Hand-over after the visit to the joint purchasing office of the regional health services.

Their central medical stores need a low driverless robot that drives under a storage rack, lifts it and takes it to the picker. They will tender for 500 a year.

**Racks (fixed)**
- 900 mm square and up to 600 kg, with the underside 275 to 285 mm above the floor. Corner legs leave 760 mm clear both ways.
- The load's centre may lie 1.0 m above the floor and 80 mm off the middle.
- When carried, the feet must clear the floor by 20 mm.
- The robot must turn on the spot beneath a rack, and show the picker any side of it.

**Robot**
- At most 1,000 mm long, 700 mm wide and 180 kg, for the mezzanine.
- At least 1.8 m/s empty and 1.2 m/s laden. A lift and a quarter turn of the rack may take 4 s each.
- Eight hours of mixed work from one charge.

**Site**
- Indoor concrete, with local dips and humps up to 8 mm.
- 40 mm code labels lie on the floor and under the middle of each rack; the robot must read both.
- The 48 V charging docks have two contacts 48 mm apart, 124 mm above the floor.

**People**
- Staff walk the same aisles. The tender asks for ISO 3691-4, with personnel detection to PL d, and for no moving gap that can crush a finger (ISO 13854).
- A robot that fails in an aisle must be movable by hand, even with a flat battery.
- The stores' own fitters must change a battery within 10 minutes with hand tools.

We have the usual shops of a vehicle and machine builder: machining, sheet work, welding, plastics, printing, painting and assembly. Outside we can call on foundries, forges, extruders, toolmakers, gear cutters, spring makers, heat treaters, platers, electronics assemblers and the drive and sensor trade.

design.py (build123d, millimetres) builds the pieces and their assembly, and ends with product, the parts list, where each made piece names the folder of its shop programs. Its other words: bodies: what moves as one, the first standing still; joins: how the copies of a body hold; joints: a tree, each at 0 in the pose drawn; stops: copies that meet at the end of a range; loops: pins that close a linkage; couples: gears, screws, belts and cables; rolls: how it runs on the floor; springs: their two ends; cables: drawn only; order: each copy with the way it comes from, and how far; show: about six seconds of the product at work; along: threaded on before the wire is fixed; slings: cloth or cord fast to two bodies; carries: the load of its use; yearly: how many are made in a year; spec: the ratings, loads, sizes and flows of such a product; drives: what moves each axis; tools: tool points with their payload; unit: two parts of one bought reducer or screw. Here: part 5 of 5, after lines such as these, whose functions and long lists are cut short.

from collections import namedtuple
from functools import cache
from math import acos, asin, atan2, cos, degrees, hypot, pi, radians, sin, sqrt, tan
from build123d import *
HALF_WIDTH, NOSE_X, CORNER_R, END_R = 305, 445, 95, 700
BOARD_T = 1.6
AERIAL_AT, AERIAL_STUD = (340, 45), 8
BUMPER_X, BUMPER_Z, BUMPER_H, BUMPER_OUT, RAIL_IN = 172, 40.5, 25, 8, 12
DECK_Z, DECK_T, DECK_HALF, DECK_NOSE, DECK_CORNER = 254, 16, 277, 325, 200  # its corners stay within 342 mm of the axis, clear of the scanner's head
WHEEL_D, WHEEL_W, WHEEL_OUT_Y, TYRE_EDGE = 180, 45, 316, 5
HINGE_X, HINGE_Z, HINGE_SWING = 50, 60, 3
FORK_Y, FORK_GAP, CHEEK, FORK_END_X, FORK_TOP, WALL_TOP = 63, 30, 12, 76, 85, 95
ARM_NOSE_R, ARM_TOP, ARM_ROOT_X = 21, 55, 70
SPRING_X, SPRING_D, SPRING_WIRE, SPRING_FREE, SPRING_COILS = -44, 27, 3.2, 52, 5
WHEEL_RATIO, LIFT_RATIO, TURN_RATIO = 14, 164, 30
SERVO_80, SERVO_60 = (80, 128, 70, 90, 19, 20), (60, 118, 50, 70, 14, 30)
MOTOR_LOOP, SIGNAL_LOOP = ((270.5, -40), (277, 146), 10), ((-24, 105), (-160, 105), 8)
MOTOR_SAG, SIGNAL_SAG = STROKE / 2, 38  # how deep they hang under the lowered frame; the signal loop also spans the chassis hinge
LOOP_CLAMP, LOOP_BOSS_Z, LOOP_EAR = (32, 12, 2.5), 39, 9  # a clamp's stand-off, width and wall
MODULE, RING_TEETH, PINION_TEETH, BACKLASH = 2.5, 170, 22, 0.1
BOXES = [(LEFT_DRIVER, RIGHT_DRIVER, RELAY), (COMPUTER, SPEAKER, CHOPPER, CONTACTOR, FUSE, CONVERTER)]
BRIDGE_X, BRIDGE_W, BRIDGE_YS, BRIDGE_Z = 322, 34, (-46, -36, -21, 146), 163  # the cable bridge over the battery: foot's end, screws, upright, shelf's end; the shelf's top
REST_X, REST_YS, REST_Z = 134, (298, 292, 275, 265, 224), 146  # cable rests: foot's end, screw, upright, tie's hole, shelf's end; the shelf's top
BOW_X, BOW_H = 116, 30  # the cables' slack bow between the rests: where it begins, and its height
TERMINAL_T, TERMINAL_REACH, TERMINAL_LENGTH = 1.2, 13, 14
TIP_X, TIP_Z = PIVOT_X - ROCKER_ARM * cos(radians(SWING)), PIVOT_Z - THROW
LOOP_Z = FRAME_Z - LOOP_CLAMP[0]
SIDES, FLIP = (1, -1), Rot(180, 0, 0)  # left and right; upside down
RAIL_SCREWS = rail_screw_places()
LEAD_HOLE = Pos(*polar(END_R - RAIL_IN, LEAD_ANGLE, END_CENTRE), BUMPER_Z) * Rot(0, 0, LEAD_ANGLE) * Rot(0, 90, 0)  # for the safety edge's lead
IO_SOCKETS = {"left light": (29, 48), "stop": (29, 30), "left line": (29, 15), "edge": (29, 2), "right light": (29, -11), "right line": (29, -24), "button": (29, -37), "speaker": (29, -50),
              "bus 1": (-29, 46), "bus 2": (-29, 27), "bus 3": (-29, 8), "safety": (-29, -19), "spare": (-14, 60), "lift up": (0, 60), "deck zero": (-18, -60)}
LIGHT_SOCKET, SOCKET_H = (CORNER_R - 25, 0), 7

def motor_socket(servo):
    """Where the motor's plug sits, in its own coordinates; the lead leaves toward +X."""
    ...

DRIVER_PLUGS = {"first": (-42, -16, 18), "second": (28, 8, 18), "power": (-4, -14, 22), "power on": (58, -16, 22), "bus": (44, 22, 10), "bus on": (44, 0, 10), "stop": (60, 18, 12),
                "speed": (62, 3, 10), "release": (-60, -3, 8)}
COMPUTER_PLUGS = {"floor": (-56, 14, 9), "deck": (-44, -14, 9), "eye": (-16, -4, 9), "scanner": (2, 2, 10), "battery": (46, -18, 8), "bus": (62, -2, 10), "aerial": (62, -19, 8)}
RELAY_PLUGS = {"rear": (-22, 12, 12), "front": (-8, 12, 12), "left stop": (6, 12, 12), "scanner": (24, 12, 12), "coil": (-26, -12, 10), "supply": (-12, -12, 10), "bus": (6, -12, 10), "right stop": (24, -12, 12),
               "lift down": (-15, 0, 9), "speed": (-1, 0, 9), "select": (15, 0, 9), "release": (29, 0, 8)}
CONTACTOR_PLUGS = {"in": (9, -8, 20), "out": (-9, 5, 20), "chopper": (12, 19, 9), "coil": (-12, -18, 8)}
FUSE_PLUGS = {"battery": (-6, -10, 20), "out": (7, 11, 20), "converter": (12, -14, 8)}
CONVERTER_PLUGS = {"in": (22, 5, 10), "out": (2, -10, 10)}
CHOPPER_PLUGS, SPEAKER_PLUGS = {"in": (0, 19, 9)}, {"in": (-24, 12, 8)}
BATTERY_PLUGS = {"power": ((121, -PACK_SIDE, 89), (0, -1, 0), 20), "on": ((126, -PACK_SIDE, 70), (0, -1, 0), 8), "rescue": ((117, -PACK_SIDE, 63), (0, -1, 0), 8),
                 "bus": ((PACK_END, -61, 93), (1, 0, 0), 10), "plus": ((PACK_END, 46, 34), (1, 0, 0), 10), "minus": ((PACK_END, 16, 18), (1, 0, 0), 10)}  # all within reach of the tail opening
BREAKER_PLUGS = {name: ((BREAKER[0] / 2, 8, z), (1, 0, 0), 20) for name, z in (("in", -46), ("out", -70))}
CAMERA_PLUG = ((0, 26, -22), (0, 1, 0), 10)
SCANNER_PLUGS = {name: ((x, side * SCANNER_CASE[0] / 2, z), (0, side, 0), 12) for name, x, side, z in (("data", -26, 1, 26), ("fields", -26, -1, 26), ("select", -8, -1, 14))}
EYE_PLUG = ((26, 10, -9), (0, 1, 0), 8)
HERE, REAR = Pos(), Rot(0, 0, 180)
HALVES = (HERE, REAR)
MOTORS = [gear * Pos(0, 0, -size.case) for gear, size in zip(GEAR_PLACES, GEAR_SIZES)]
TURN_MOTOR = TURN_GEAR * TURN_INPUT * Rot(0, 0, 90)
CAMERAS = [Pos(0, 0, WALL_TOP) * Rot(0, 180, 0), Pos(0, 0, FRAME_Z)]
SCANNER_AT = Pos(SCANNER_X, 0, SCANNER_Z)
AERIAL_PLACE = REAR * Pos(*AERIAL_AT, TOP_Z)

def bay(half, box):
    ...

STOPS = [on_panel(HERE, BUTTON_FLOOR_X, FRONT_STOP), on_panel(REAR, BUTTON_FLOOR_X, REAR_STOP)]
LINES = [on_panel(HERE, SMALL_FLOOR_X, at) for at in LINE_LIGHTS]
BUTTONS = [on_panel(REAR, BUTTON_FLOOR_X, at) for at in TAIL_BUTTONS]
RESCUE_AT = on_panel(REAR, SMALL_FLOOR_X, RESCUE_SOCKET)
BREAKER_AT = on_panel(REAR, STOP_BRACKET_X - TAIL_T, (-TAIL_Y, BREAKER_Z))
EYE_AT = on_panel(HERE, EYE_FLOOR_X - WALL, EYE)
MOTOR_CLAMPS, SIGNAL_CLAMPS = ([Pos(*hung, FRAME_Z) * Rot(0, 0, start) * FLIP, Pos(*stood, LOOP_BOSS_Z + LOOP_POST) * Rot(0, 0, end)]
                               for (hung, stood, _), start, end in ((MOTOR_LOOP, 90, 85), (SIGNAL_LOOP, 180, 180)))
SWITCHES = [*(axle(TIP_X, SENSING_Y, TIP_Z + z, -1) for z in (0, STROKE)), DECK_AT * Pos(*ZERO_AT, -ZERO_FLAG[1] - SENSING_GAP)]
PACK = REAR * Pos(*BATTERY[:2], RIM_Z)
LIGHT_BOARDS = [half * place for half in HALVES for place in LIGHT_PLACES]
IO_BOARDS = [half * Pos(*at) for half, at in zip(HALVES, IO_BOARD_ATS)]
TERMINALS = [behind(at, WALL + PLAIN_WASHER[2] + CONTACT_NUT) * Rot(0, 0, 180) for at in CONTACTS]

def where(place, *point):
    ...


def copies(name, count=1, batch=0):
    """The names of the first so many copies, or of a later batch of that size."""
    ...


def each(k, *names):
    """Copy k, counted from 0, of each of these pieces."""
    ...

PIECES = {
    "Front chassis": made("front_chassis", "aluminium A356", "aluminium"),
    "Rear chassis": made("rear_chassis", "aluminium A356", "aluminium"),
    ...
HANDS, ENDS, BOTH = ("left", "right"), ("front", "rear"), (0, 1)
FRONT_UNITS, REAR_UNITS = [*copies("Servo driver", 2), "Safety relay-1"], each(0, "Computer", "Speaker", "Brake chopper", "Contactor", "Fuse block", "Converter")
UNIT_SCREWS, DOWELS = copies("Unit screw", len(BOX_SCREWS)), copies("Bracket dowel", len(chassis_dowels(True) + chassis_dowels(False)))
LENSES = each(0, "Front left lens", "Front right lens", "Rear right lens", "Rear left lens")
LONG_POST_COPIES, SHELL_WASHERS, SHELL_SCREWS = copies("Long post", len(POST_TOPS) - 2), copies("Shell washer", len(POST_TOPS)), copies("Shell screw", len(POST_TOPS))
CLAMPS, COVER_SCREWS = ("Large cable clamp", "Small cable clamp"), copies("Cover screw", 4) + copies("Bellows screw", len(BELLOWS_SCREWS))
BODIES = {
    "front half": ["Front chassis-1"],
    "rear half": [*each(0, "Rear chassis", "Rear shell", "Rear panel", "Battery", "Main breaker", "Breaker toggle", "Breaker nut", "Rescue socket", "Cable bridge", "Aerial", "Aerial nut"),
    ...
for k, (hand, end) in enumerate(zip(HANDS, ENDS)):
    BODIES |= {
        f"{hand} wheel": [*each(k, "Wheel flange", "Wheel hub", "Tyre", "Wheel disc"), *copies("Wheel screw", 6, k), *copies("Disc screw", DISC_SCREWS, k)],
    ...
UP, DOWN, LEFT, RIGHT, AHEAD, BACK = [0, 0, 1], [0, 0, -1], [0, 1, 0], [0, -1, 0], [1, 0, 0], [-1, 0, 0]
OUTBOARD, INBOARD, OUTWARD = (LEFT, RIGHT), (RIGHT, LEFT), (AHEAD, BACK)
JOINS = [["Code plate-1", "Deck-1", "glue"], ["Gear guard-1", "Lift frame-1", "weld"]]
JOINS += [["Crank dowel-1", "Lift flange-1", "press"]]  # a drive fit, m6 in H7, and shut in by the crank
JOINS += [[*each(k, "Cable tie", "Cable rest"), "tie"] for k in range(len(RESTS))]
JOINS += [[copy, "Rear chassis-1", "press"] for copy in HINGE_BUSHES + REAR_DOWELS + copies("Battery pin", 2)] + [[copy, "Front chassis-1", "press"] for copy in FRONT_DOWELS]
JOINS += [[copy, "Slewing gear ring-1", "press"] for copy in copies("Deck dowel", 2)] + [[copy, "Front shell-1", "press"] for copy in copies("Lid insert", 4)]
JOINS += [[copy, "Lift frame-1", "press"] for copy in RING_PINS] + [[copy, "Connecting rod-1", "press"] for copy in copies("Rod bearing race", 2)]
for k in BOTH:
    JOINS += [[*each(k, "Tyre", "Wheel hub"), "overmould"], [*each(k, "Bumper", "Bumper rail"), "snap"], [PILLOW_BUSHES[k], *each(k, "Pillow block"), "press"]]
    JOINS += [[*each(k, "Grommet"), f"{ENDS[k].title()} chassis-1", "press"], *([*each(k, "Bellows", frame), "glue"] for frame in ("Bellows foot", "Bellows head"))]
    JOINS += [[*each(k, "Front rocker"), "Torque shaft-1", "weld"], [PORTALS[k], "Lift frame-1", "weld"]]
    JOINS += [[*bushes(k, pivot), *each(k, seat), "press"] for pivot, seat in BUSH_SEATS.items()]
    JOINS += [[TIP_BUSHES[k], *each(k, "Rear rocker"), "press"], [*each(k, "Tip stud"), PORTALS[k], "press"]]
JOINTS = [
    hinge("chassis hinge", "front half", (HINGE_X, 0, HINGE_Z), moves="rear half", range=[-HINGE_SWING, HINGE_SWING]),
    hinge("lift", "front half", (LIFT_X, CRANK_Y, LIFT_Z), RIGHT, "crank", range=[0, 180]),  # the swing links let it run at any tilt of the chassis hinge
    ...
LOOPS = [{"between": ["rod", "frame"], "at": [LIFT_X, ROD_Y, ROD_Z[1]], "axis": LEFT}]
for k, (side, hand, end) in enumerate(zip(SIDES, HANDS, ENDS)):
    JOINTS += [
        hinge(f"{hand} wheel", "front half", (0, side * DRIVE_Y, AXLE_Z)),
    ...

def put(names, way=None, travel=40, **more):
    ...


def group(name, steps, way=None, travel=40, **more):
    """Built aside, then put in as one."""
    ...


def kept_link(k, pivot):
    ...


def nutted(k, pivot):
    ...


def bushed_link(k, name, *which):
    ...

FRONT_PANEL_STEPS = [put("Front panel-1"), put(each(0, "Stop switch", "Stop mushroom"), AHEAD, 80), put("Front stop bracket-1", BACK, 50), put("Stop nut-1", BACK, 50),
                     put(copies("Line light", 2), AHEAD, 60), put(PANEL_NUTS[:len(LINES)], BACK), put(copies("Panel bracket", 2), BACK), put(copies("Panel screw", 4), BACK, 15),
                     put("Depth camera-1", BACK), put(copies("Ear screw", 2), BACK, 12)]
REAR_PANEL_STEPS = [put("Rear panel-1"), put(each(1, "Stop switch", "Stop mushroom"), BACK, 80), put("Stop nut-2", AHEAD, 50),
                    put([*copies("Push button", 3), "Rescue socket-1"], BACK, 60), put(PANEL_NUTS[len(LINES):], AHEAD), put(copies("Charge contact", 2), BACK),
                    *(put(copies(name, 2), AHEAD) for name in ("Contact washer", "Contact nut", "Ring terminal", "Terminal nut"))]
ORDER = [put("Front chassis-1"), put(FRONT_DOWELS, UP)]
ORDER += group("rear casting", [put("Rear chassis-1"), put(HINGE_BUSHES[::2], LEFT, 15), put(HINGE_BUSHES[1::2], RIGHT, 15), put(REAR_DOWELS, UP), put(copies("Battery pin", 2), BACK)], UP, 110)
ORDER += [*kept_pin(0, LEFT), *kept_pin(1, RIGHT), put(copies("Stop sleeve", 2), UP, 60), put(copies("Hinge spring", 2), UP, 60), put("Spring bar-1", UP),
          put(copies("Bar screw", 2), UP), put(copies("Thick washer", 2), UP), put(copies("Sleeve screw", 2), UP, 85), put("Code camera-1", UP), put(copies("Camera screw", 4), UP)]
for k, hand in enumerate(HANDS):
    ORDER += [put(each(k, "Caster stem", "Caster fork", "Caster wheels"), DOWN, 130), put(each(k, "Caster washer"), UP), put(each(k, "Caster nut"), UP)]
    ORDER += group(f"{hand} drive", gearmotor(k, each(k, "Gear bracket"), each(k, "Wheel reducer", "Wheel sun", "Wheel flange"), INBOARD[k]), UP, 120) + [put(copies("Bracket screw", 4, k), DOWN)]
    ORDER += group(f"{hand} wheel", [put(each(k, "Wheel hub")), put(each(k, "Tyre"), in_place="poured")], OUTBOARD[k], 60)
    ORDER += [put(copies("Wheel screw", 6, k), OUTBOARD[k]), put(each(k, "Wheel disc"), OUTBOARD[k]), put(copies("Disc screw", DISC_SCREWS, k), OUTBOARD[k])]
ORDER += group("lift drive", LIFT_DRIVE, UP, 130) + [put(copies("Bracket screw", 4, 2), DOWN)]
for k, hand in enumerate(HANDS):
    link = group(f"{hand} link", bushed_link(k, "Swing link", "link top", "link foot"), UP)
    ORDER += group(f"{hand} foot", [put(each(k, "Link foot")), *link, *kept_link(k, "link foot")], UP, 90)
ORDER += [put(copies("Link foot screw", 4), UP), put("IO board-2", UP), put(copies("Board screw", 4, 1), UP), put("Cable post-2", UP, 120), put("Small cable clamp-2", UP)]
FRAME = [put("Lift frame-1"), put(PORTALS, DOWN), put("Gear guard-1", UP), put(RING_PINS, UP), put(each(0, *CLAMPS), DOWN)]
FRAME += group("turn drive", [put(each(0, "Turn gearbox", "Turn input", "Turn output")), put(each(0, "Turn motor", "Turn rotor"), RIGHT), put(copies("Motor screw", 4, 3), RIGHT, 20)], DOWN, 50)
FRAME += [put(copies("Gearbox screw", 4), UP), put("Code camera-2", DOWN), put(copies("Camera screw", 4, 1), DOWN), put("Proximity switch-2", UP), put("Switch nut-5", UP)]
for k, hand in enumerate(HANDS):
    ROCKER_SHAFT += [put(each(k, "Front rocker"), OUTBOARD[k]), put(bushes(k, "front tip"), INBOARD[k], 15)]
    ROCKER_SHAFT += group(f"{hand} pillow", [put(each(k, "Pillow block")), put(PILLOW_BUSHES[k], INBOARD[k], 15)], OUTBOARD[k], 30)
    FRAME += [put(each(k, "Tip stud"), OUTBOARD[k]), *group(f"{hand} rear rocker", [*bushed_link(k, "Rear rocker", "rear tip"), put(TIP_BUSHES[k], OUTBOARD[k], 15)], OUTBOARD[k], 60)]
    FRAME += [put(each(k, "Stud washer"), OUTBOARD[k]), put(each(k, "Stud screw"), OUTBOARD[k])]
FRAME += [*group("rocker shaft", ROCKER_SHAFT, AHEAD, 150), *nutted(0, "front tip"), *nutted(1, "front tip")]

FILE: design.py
ORDER += group("frame", FRAME, path=[[0, 0, 60], [45, 0, 0], [0, 0, 120]]) + [put(copies("Pillow screw", 4), UP), put(copies("Clevis screw", 4), UP)]
for k, (side, hand) in enumerate(zip(SIDES, HANDS)):
    into_the_fork = [[40, 0, 0], [0, 0, 20], [0, side * 45, 0], [0, 0, 100]]
    ORDER += [*kept_link(k, "link top"), *group(f"{hand} tie", bushed_link(k, "Tie rod", "front tie", "rear tie"), path=into_the_fork), *kept_link(k, "rear tie"), *nutted(k, "front tie")]
ORDER += [put("Pinion-1", UP), put("Pinion washer-1", UP), put("Pinion screw-1", UP)]
ORDER += group("slewing ring", [put(each(0, "Slewing inner ring", "Slewing gear ring")), put(copies("Deck dowel", 2), UP)], UP, 50) + [put(copies("Ring screw", 8), UP)]

ORDER += group("lift switches", [put("Switch bracket-1"), put(each(0, "Safety switch", "Proximity switch"), RIGHT), put(copies("Switch nut", 2), RIGHT), put(copies("Switch nut", 2, 1), LEFT)], path=[[0, 6, 0], [0, 0, 130]])
ORDER += [put(copies("Switch bracket screw", 2), UP), put([*FRONT_UNITS, *REAR_UNITS, "IO board-1"], UP, 220), put(UNIT_SCREWS + copies("Board screw", 4), UP)]
ORDER += group("scanner", [put("Scanner bracket-1"), put("Laser scanner-1", UP), put(copies("Scanner screw", 4), DOWN)], UP, 40) + [put(copies("Scanner bracket screw", 2), UP)]
ORDER += [put(copies("Cable rest", 4), UP), put(copies("Rest screw", 4), UP), put(copies("Cable tie", 4), in_place="tied")]
ORDER += [put("Cable post-1", UP, 180), put("Large cable clamp-2", UP, 90)]
for k, half in enumerate(HALVES):
    ORDER += [put(each(k, "Bumper rail"), OUTWARD[k], 280), put(each(k, "Grommet"), [round(v, 3) for v in Plane(half * LEAD_HOLE).z_dir], 15)]
    ORDER += [put(copy, [round(v, 3) for v in Plane(half * at).z_dir], 12) for copy, at in zip(copies("Rail screw", 7, k), RAIL_SCREWS)] + [put(each(k, "Bumper"), OUTWARD[k], 280)]
ORDER += [put(LENSES, UP, 120), put(copies("Light board", 4), UP, 120), put(copies("Light screw", 8), UP), put("Cable bridge-1", UP, 80), put(copies("Bridge screw", 2), UP)]
ORDER += [put(copies("Tail post", 2), UP, 120), put(copies("Tail post screw", 4), UP)]
ORDER += [put(each(0, "Main breaker", "Breaker toggle"), path=[[25, 0, 0], [0, 0, 100]]), put("Breaker nut-1", BACK)]
ORDER += [put("Battery-1", BACK, 370), put(copies("Battery screw", 2), UP)]
ORDER += group("front panel", FRONT_PANEL_STEPS, AHEAD, 90)
ORDER += [put(copies("Panel foot screw", 4), UP), put(LONG_POST_COPIES + copies("Short post", 2) + copies("Cover post", 4), UP)]
ORDER += group("front shell", [put("Front shell-1"), put(copies("Lid insert", 4), UP)], UP, 190)
ORDER += group("rear shell", [put("Rear shell-1"), put("Aerial-1", UP), put("Aerial nut-1", DOWN)], UP, 190)
ORDER += [put(each(k, "Bellows", "Bellows foot", "Bellows head"), UP) for k in BOTH]
ORDER += [put(SHELL_WASHERS, UP), put(SHELL_SCREWS, UP), put("Gear cover-1", UP), put(COVER_SCREWS, UP), put("Service lid-1", AHEAD, 380), put(copies("Lid screw", 4), UP)]
ORDER += group("deck", [put("Deck-1"), put("Code plate-1", UP), put("Window liner-1", DOWN), put([*copies("Liner screw", 4), "Zero flag-1"], DOWN)], UP, 40) + [put(copies("Deck screw", 6), UP)]
ORDER += group("rear panel", REAR_PANEL_STEPS, BACK, 90) + [put(copies("Hatch screw", 4), BACK)]

BEND = 3.3  # cable radii, in diameters


def cable(d, finish, *runs):
    """Each run is (body, corners), and from one run to the next the cable hangs free. Only the ties at the hinge and the lift's clamps are drawn"""
    through = []
    for body, corners in runs:
        points = [Vector(corner) for corner in corners]
        ways = [(b - a).normalized() for a, b in zip(points, points[1:])]
        marks = [(points[0], ways[0])]
        for point, a, b in zip(points[1:], ways, ways[1:]):
            reach = BEND * d * tan(radians(a.get_angle(b)) / 2)
            marks += [(point - a * reach, a), (point + b * reach, b)] if reach > 0.1 else []
        through += [[body, [round(v, 1) for v in point], [round(v, 3) for v in way]] for point, way in (*marks, (points[-1], ways[-1]))]
    return {"d": d, "finish": finish, "through": through}


def rise(plug, z):
    """From a plug straight up to that height."""
    return [tuple(plug), (plug[0], plug[1], z)]


def drop(plug, z):
    return rise(plug, z)[::-1]


def top_plugs(half, box, plugs):
    return {name: where(bay(half, box), x, y, box[4] + 8) for name, (x, y, _) in plugs.items()}


def lead(place, plug, length):
    """From a plug on a unit's side straight out."""
    at, way, _ = plug
    return [where(place, *(Vector(at) + Vector(way) * reach)) for reach in (8, 8 + length)]


def tail(place, depth, length, above=0):
    """From the back of a round unit straight on."""
    return [where(place, 0, above, -reach) for reach in (depth, depth + length)]


def motor_lead(place, servo, way, length):
    x, y, z = motor_socket(servo)
    return [where(place, way * reach, y, z) for reach in (x, x + length)]


def over_the_drive(d, y, rear, front):
    """The runs of a cable that lies on both rests, with a slack bow over a wheel's reducer."""
    z = REST_Z + d / 2
    crown = [(x, y, z + BOW_H) for x in (-1, 1)]
    return ("rear half", [*rear, (-BOW_X, y, z)]), ("front half", crown), ("front half", [(BOW_X, y, z), *front])


def lift_loop(clamps, sag, half, before, after, aside=0):
    """The runs of a cable through both clamps of a loop. Lowered, it hangs that deep, and so is still slack when raised."""
    reach = LOOP_CLAMP[1] / 2
    (a, b), (c, d) = ([Vector(where(clamp, end * reach, 0, LOOP_CLAMP[0])) + Vector(0, aside) for end in (-1, 1)] for clamp in clamps)
    bight, way = (b + c) / 2 - Vector(0, 0, sag), (c - b).normalized()
    return ("frame", [*before, a, b]), ("frame", [bight - way, bight + way]), (half, [c, d, *after])


def main_pair(apart, *runs):
    """Plus and minus in 16 mm2, side by side."""
    return [cable(8, POWER, *((body, [Vector(corner) + Vector(apart) * side * 4.5 for corner in corners]) for body, corners in runs)) for side in SIDES]


POWER, MOTOR, SIGNAL, SAFETY, DATA = "#d9541e rubber", "#e08a1e rubber", "black rubber", "#d8c21a rubber", "#2f8f4e rubber"
FRONT_IO, REAR_IO = ({name: where(board, *at, BOARD_T + SOCKET_H) for name, at in IO_SOCKETS.items()} for board in IO_BOARDS)
ON_LEFT, ON_RIGHT, ON_RELAY = (top_plugs(HERE, *unit) for unit in zip(BOXES[0], (DRIVER_PLUGS, DRIVER_PLUGS, RELAY_PLUGS)))
ON_COMPUTER, ON_SPEAKER, ON_CHOPPER, ON_CONTACTOR, ON_FUSE, ON_CONVERTER = (
    top_plugs(REAR, *unit) for unit in zip(BOXES[1], (COMPUTER_PLUGS, SPEAKER_PLUGS, CHOPPER_PLUGS, CONTACTOR_PLUGS, FUSE_PLUGS, CONVERTER_PLUGS)))
ON_LIGHTS = [where(at, *LIGHT_SOCKET, BOARD_T + SOCKET_H) for at in LIGHT_BOARDS]
EDGE_LEADS = [[where(half * LEAD_HOLE, 0, 0, reach) for reach in (4, -length)] for half, length in zip(HALVES, (48, 32))]
PLUS_LUG, MINUS_LUG = ([where(lug, -TERMINAL_REACH, 0, TERMINAL_LENGTH + reach) for reach in (17, 0)] for lug in TERMINALS)
TURN_PLUG = (MOTOR_LOOP[0][0], *where(TURN_MOTOR, 0, 0, motor_socket(SERVO_60)[2] + 9)[1:])

# Electrics
#   On and off   the first tail button switches the pack's output. The pack reports to the computer over CAN, and keeps the charge contacts dead until it is docked.
#                The main breaker parts both poles of the pack from the robot; its toggle is worked and reset from outside, at the tail.
#   48 V         battery (60 A, 120 A for 10 s) > 80 A main breaker > fuse block > contactor > right driver > left driver, in 2 x 16 mm2. Both wheels take 40 A rated and
#                105 A at peak; the lift runs only at a standstill. The contactor precharges the drivers, and the chopper behind it takes the 0.85 kJ of a laden stop.
#                The charge contacts go to the pack's switched port, 25 A in 6 mm2. The rear panel's leads have plugs, and slack to draw it off by a hand's width.
#   24 V, 6 A    fuse block's 7.5 A breaker > converter > safety relay > right driver > left driver > front IO board > rear IO board > computer, in the 4-core bus with CAN.
#   Right driver both wheel motors; left driver: lift and deck motors. Each hybrid cable holds 3 phases (2.5 mm2, the deck's 1.5 mm2), brake and encoder.
#   Lift loops   the deck motor, deck camera and zero switch have chain cable, which bends only between its two clamps, at 5 diameters' radius or more.
#   Stop inputs  each stop switch (2 NC) and safety edge > its IO board's copper > safety relay; the scanner's two OSSD lines > safety relay.
#   Safe motion  both wheel encoders' sine and cosine tracks > right driver's loop-through > speed cable > safety relay, which reads speed and direction from them.
#                The lift-down safety switch's two OSSD lines > safety relay: unless the lift is down, the robot counts as laden.
#                Empty it runs at 2 m/s and stops at 1.5 m/s2; laden at 1.5 m/s, with 0.6 m/s2 to start and stop. Backward it only creeps onto its dock, empty, at 0.1 m/s.
#   Fields       the relay picks the field from speed and load, by three antivalent pairs in the select cable; the computer has no say. Each is 0.2 s of travel + ramp + 0.1 m or more.
#                Empty: 0.2 m up to 0.3 m/s (as narrow as the robot, to pass between a rack's legs), 0.7 m to 1 m/s, 1.9 m to 2 m/s.
#                Laden, wider than the rack and 0.15 m longer for its overhang: 0.4 m up to 0.3 m/s, 1.3 m to 1 m/s, 2.5 m to 1.5 m/s. A warning field slows the robot first.
#   Stop outputs a stop cable to each driver holds two STO lines, the quick stop and that driver's own 24 V for its brakes; the coil cable also brings back the mirror contact.
#                On a stop, lift and deck are braked at once. The wheels ramp down while the relay watches the ramp (SS1-r), and STO and brakes drop at standstill.
#                If a wheel lags the ramp by 0.07 s, or breaks its speed or direction, they drop at once: the brakes give 2 x 2 N m x 14 / 0.09 m = 620 N, or 0.83 m/s2 laden,
#                which is more than either ramp, so the robot still stands within its field (1.7 m laden; 1.5 m empty, when the tyres' grip is the limit), with all wheels down.
#   Restart      after a scanner stop the contactor stays in, and the robot warns and drives on by itself 2 s after the field clears. Stop switches, edges and a broken limit
#                also drop the contactor, and are latched until the reset button is pressed: the third on the tail, out of the field and the robot's way.
#   Recovery     the second tail button, while held, puts 24 V on the right driver's release terminals, and so on the two wheel brakes alone; its other contact holds STO
#                through the relay. The left driver's terminals are empty, so lift and deck stay braked. The button draws, through a diode each, on the bus and on the
#                rescue socket, so an outside 24 V 1 A frees the wheels with pack, converter and relay dead. The socket's other pair charges and wakes a flat pack, 10 A in 1.5 mm2.
#                A 4-core cable from the relay brings the button the bus's 24 V and 0 V and takes its other contact to a safe input; both 3 A diodes sit in the button's plug.
#   Front board  outputs: two light boards, two line lights; input: lift up switch.
#   Rear board   outputs: two light boards, speaker; input: deck zero switch. Its copper takes the reset button on to the relay. The boards are alike, and other sockets are spare.
#   Computer     floor camera and deck camera on Ethernet with 24 V, scanner on Ethernet, depth camera on USB, aerial on coax.
CABLES = [
    *main_pair(AHEAD, ("rear half", lead(PACK, BATTERY_PLUGS["power"], 25) + lead(BREAKER_AT, BREAKER_PLUGS["in"], 55)[::-1])),
    *main_pair(AHEAD, ("rear half", lead(BREAKER_AT, BREAKER_PLUGS["out"], 20) + [(-329, 45, BRIDGE_Z + 4), (-329, -170, BRIDGE_Z + 4)] + drop(ON_FUSE["battery"], BRIDGE_Z + 4))),
    *main_pair(LEFT, ("rear half", rise(ON_FUSE["out"], 134) + drop(ON_CONTACTOR["in"], 134))),
    *main_pair(LEFT, *over_the_drive(8, -252, rise(ON_CONTACTOR["out"], 150), drop(ON_RIGHT["power"], 150))),
    *main_pair(AHEAD, ("front half", rise(ON_RIGHT["power on"], 168) + drop(ON_LEFT["power on"], 168))),
    cable(6, POWER, ("rear half", rise(ON_CONTACTOR["chopper"], 126) + drop(ON_CHOPPER["in"], 126))),
    cable(5, POWER, ("rear half", lead(PACK, BATTERY_PLUGS["plus"], 20) + drop(PLUS_LUG[0], 88)[:1] + PLUS_LUG)),
    cable(5, POWER, ("rear half", lead(PACK, BATTERY_PLUGS["minus"], 20) + drop(MINUS_LUG[0], 72)[:1] + MINUS_LUG)),
    cable(5, POWER, ("rear half", tail(RESCUE_AT, 20, 18, -3) + [(-364, 174, 114), (-364, 62, 116)] + lead(PACK, BATTERY_PLUGS["rescue"], 20)[::-1])),
    cable(5, POWER, ("rear half", rise(ON_FUSE["converter"], 106) + drop(ON_CONVERTER["in"], 106))),
    cable(6, POWER, *over_the_drive(6, -236, rise(ON_CONVERTER["out"], 149) + [(-290, -236, 149)], [(220, -236, 149), (280, -220, 149), *drop(ON_RELAY["supply"], 149)])),

    cable(12, MOTOR, ("front half", motor_lead(MOTORS[0], SERVO_80, -1, 65) + [(78, -230, 116)] + drop(ON_RIGHT["second"], 137))),
    cable(12, MOTOR, ("front half", motor_lead(MOTORS[1], SERVO_80, 1, 51) + [(64, -178, 118), (64, -254, 118)] + drop(ON_RIGHT["first"], 137))),
    cable(12, MOTOR, ("front half", motor_lead(MOTORS[2], SERVO_80, -1, 47) + [(96, 170, 120), (96, 246, 120), (170, 246, 134)] + drop(ON_LEFT["second"], 134))),
    cable(10, MOTOR, *lift_loop(MOTOR_CLAMPS, MOTOR_SAG, "front half", [TURN_PLUG], [(283.3, 218, LOOP_Z)] + drop(ON_LEFT["first"], 124))),

    cable(6, SIGNAL, ("front half", rise(ON_RELAY["bus"], 134) + drop(ON_RIGHT["bus"], 134))),
    cable(6, SIGNAL, ("front half", rise(ON_RIGHT["bus on"], 160) + [(300, -190, 160), (310, -100, 160), (310, 100, 160), (300, 190, 160)] + drop(ON_LEFT["bus"], 160))),
    cable(6, SIGNAL, ("front half", rise(ON_LEFT["bus on"], 118) + drop(FRONT_IO["bus 1"], 118))),
    cable(6, SIGNAL, *over_the_drive(6, 229, rise(REAR_IO["bus 2"], 160) + [(-278, 50, 160), (-278, 229, 160), (-200, 229, 160), (-165, 229, 149)], [(290, 229, 149), *drop(FRONT_IO["bus 2"], 149)])),
    cable(6, SIGNAL, ("rear half", rise(REAR_IO["bus 3"], 168) + [(-290, 69, 168)] + drop(ON_COMPUTER["bus"], 168))),

    cable(7, SAFETY, ("front half", rise(FRONT_IO["safety"], 140) + [(322, 60, 140)] + drop(ON_RELAY["front"], 140))),
    cable(7, SAFETY, *over_the_drive(7, 237, rise(REAR_IO["safety"], 150) + [(-286, 96, 150), (-286, 237, 150)], [(298, 237, 150), (308, 150, 150), *drop(ON_RELAY["rear"], 150)])),
    cable(6, SAFETY, ("front half", lead(SCANNER_AT, SCANNER_PLUGS["fields"], 30) + drop(ON_RELAY["scanner"], 154))),
    cable(5, SAFETY, ("front half", lead(SCANNER_AT, SCANNER_PLUGS["select"], 27) + [(345, -130, 142)] + drop(ON_RELAY["select"], 142))),
    cable(5, SAFETY, ("front half", rise(ON_RIGHT["speed"], 150) + [(330, -208, 150)] + drop(ON_RELAY["speed"], 150))),
    cable(4, SAFETY, ("front half", tail(SWITCHES[0], 42, 15) + [(TIP_X, 252, 92), (180, 210, 100), (290, 210, 100), (315, 170, 100), (315, 120, 128)] + drop(ON_RELAY["lift down"], 128))),
    cable(7, SAFETY, ("front half", rise(ON_RELAY["right stop"], 138) + drop(ON_RIGHT["stop"], 138))),
    cable(7, SAFETY, ("front half", rise(ON_RELAY["left stop"], 141) + [(336, 215, 141)] + drop(ON_LEFT["stop"], 141))),
    cable(5, SAFETY, *over_the_drive(5, -229, rise(ON_CONTACTOR["coil"], 149), [(200, -229, 149), (270, -215, 149), *drop(ON_RELAY["coil"], 149)])),

    cable(5, DATA, *over_the_drive(5, 245, rise(ON_COMPUTER["scanner"], 149), [(345, 245, 149), *lead(SCANNER_AT, SCANNER_PLUGS["data"], 100)[::-1]])),
    cable(4, DATA, *over_the_drive(4, 251, rise(ON_COMPUTER["eye"], 148), [(354, 251, 148), (400, 120, 130), (425, 70, 114), *lead(EYE_AT, EYE_PLUG, 14)[::-1]])),
    cable(4, DATA, ("rear half", rise(ON_COMPUTER["floor"], 118) + [(-140, 233, 118)]), ("front half", [(-64, 206, 112), (-64, 110, 112), (-24, 88, 130)] + lead(CAMERAS[0], CAMERA_PLUG, 22)[::-1])),
    cable(4, DATA, *lift_loop(SIGNAL_CLAMPS, SIGNAL_SAG, "rear half", lead(CAMERAS[1], CAMERA_PLUG, 10) + [(0, 80, LOOP_Z), (0, 103, LOOP_Z)],
                              [(-180, 103, LOOP_Z), (-180, 103, 126), (-176, 135, 126), (-95, 135, 126), (-95, 215, 126), (-140, 250, 126)] + drop(ON_COMPUTER["deck"], 126), -2)),
    cable(3, SIGNAL, ("rear half", [where(AERIAL_PLACE, x, 0, -AERIAL_STUD - 1) for x in (2, 16)] + [(-356, 230, 171)] + drop(ON_COMPUTER["aerial"], 171))),
    cable(4, SIGNAL, ("rear half", lead(PACK, BATTERY_PLUGS["bus"], 14) + [(-385, 40, 164), (-364, 222, 164)] + drop(ON_COMPUTER["battery"], 164))),

    cable(3.5, SIGNAL, ("front half", tail(SWITCHES[1], 42, 13) + [(184, 250, 110), (184, 210, 106), (305, 210, 106)] + drop(FRONT_IO["lift up"], 106))),

    cable(3.5, SIGNAL, *lift_loop(SIGNAL_CLAMPS, SIGNAL_SAG, "rear half", rise(where(SWITCHES[2], 0, 0, -42), LOOP_Z) + [(0, 107, LOOP_Z)], [(-184, 107, LOOP_Z)] + drop(REAR_IO["deck zero"], LOOP_Z), 2)),
    cable(3.5, SIGNAL, ("front half", tail(LINES[0], 30, 14) + [(358, 180, 104)] + drop(FRONT_IO["left line"], 104))),
    cable(3.5, SIGNAL, ("front half", tail(LINES[1], 30, 13) + [(359, -217, 117), (375, -198, 117), (375, 70, 117)] + drop(FRONT_IO["right line"], 117))),
    cable(3.5, SIGNAL, ("front half", rise(ON_LIGHTS[0], 112) + drop(FRONT_IO["left light"], 112))),
    cable(3.5, SIGNAL, ("front half", rise(ON_LIGHTS[1], 117) + [(381, -215, 117), (381, 80, 117)] + drop(FRONT_IO["right light"], 117))),
    cable(4, SAFETY, ("front half", tail(STOPS[0], 44, 14) + [FRONT_IO["stop"]])),
    cable(3.5, SAFETY, ("front half", EDGE_LEADS[0] + drop(EDGE_LEADS[0][1], 76)[:1] + drop(FRONT_IO["edge"], 76))),

    cable(3.5, SIGNAL, ("rear half", tail(BUTTONS[0], 20, 14) + lead(PACK, BATTERY_PLUGS["on"], 20)[::-1])),
    cable(3, POWER, ("rear half", tail(RESCUE_AT, 20, 12, 3) + [(-373, 180, 114), (-379, 100, 114)] + tail(BUTTONS[1], 20, 11, -3)[::-1])),
    cable(3.5, POWER, *over_the_drive(3.5, -241, tail(BUTTONS[1], 20, 8, 2) + [(-362, 111, 134), (-316, 111, 134), (-316, 85, 134), (-318.3, 34, 165), (-318.3, -172, 165),
                                                                               (-255, -224, 163), (-215, -241, 160), (-170, -241, 148)], drop(ON_RIGHT["release"], 148))),
    cable(4, SAFETY, *over_the_drive(4, 257, tail(BUTTONS[1] * Pos(-3.5, -2), 20, 8) + [(-362, 104, 129), (-302, 104, 129), (-302, 140, 129), (-302, 200, 148), (-302, 257, 148)],
                                     [(240, 257, 148), (290, 267, 148), (327, 267, 160), (327, -130, 160), *drop(ON_RELAY["release"], 160)])),
    cable(3.5, SIGNAL, ("rear half", tail(BUTTONS[2], 20, 8) + [(-364, 122, 134), (-300, 122, 134)] + drop(REAR_IO["button"], 134))),
    cable(3.5, SIGNAL, ("rear half", rise(ON_SPEAKER["in"], 116) + [(-298, 136, 116)] + drop(REAR_IO["speaker"], 116))),
    cable(3.5, SIGNAL, ("rear half", rise(ON_LIGHTS[2], 157) + [(-340, -200, 157), (-306.7, -178, 157), (-306.7, -152, 165), (-306.7, 10, 165), (-280, 13, 160)] + drop(REAR_IO["left light"], 147))),
    cable(3.5, SIGNAL, ("rear half", rise(ON_LIGHTS[3], 124) + [(-311, 215, 124), (-306, 130, 124)] + drop(REAR_IO["right light"], 124))),
    cable(4, SAFETY, ("rear half", [where(STOPS[1], x, 0, -37) for x in (9.5, 24)] + [(-310.5, -166, 117), (-310.5, -166, 166), (-310.5, 19, 166), (-280, 21, 160)] + drop(REAR_IO["stop"], 141))),
    cable(3.5, SAFETY, ("rear half", EDGE_LEADS[1] + [(-390, -151, BUMPER_Z), (-314.5, -151, BUMPER_Z), (-314.5, -159, 165), (-314.5, 26, 165), (-284, 28, 158)] + drop(REAR_IO["edge"], 136))),
]

PAYLOAD = 600
product = {
    "name": "Latent lifting warehouse robot, 600 kg",
    "yearly": 500,
    "pieces": PIECES,
    "bodies": BODIES,
    "joins": JOINS,
    "joints": JOINTS,
    "loops": LOOPS,
    "stops": [{"joint": "chassis hinge", "at": HINGE_SWING, "between": ["Stop sleeve-1", "Spring bar-1"]},
              {"joint": "chassis hinge", "at": -HINGE_SWING, "between": ["Thick washer-1", "Spring bar-1"]}],
    "springs": [{"copy": f"Hinge spring-{k + 1}", "from": ["rear half", [SPRING_X, side * FORK_Y, ARM_TOP]], "to": ["front half", [SPRING_X, side * FORK_Y, WALL_TOP]]} for k, side in enumerate(SIDES)],
    "slings": [[*each(k, "Bellows"), f"{end} half", "frame"] for k, end in enumerate(ENDS)],
    "couples": [*({"follows": f"{hand} rotor", "drive": f"{hand} wheel", "ratio": WHEEL_RATIO, "between": each(k, "Wheel sun", "Wheel flange"), "unit": True} for k, hand in enumerate(HANDS)),
                {"follows": "lift rotor", "drive": "lift", "ratio": LIFT_RATIO, "between": each(0, "Lift sun", "Lift flange"), "unit": True},
                {"follows": "pinion", "drive": "deck turn", "ratio": -RING_TEETH / PINION_TEETH, "between": each(0, "Pinion", "Slewing gear ring")},
                {"follows": "turn rotor", "drive": "pinion", "ratio": TURN_RATIO, "between": each(0, "Turn input", "Turn output"), "unit": True}],
    "rolls": {"along": AHEAD, "wheels": [*([f"{hand} wheel", f"Tyre-{k + 1}"] for k, hand in enumerate(HANDS)), *([f"{end} caster wheels", f"Caster wheels-{k + 1}"] for k, end in enumerate(ENDS))]},
    "drives": [*({"joint": f"{hand} wheel", "by": each(k, "Servo motor", "Servo rotor"), "rated": 31, "peak": 90, "speed": 1285, "brake": True} for k, hand in enumerate(HANDS)),
               {"joint": "lift", "by": each(2, "Servo motor", "Servo rotor"), "rated": 245, "peak": 600, "speed": 110, "brake": True},
               {"joint": "deck turn", "by": each(0, "Turn motor", "Turn rotor"), "rated": 240, "peak": 480, "speed": 77, "brake": True}],
    "tools": [{"on": "Deck-1", "at": [0, 0, DECK_Z], "payload_kg": PAYLOAD}],
    "carries": [{"on": ["Deck-1"], "newtons": round(PAYLOAD * 9.81)}],
    "cables": CABLES,
    "order": ORDER,
    "show": [{"light": True, "seconds": 0.4}, {"move": {"roll": 400}, "seconds": 1.4}, {"move": {"lift": 180, "chassis hinge": 0}, "seconds": 1.7}, {"move": {"deck turn": 180}, "seconds": 2.4},
             {"move": {"roll": 700}, "seconds": 1.6}, {"move": {"lift": 0, "chassis hinge": 0}, "seconds": 1.7}],
    "spec": {"grams": 160000, "size": [2 * (NOSE_X + BUMPER_OUT), 2 * WHEEL_OUT_Y, DECK_Z], "volts": 48, "run_hours": 8},
}
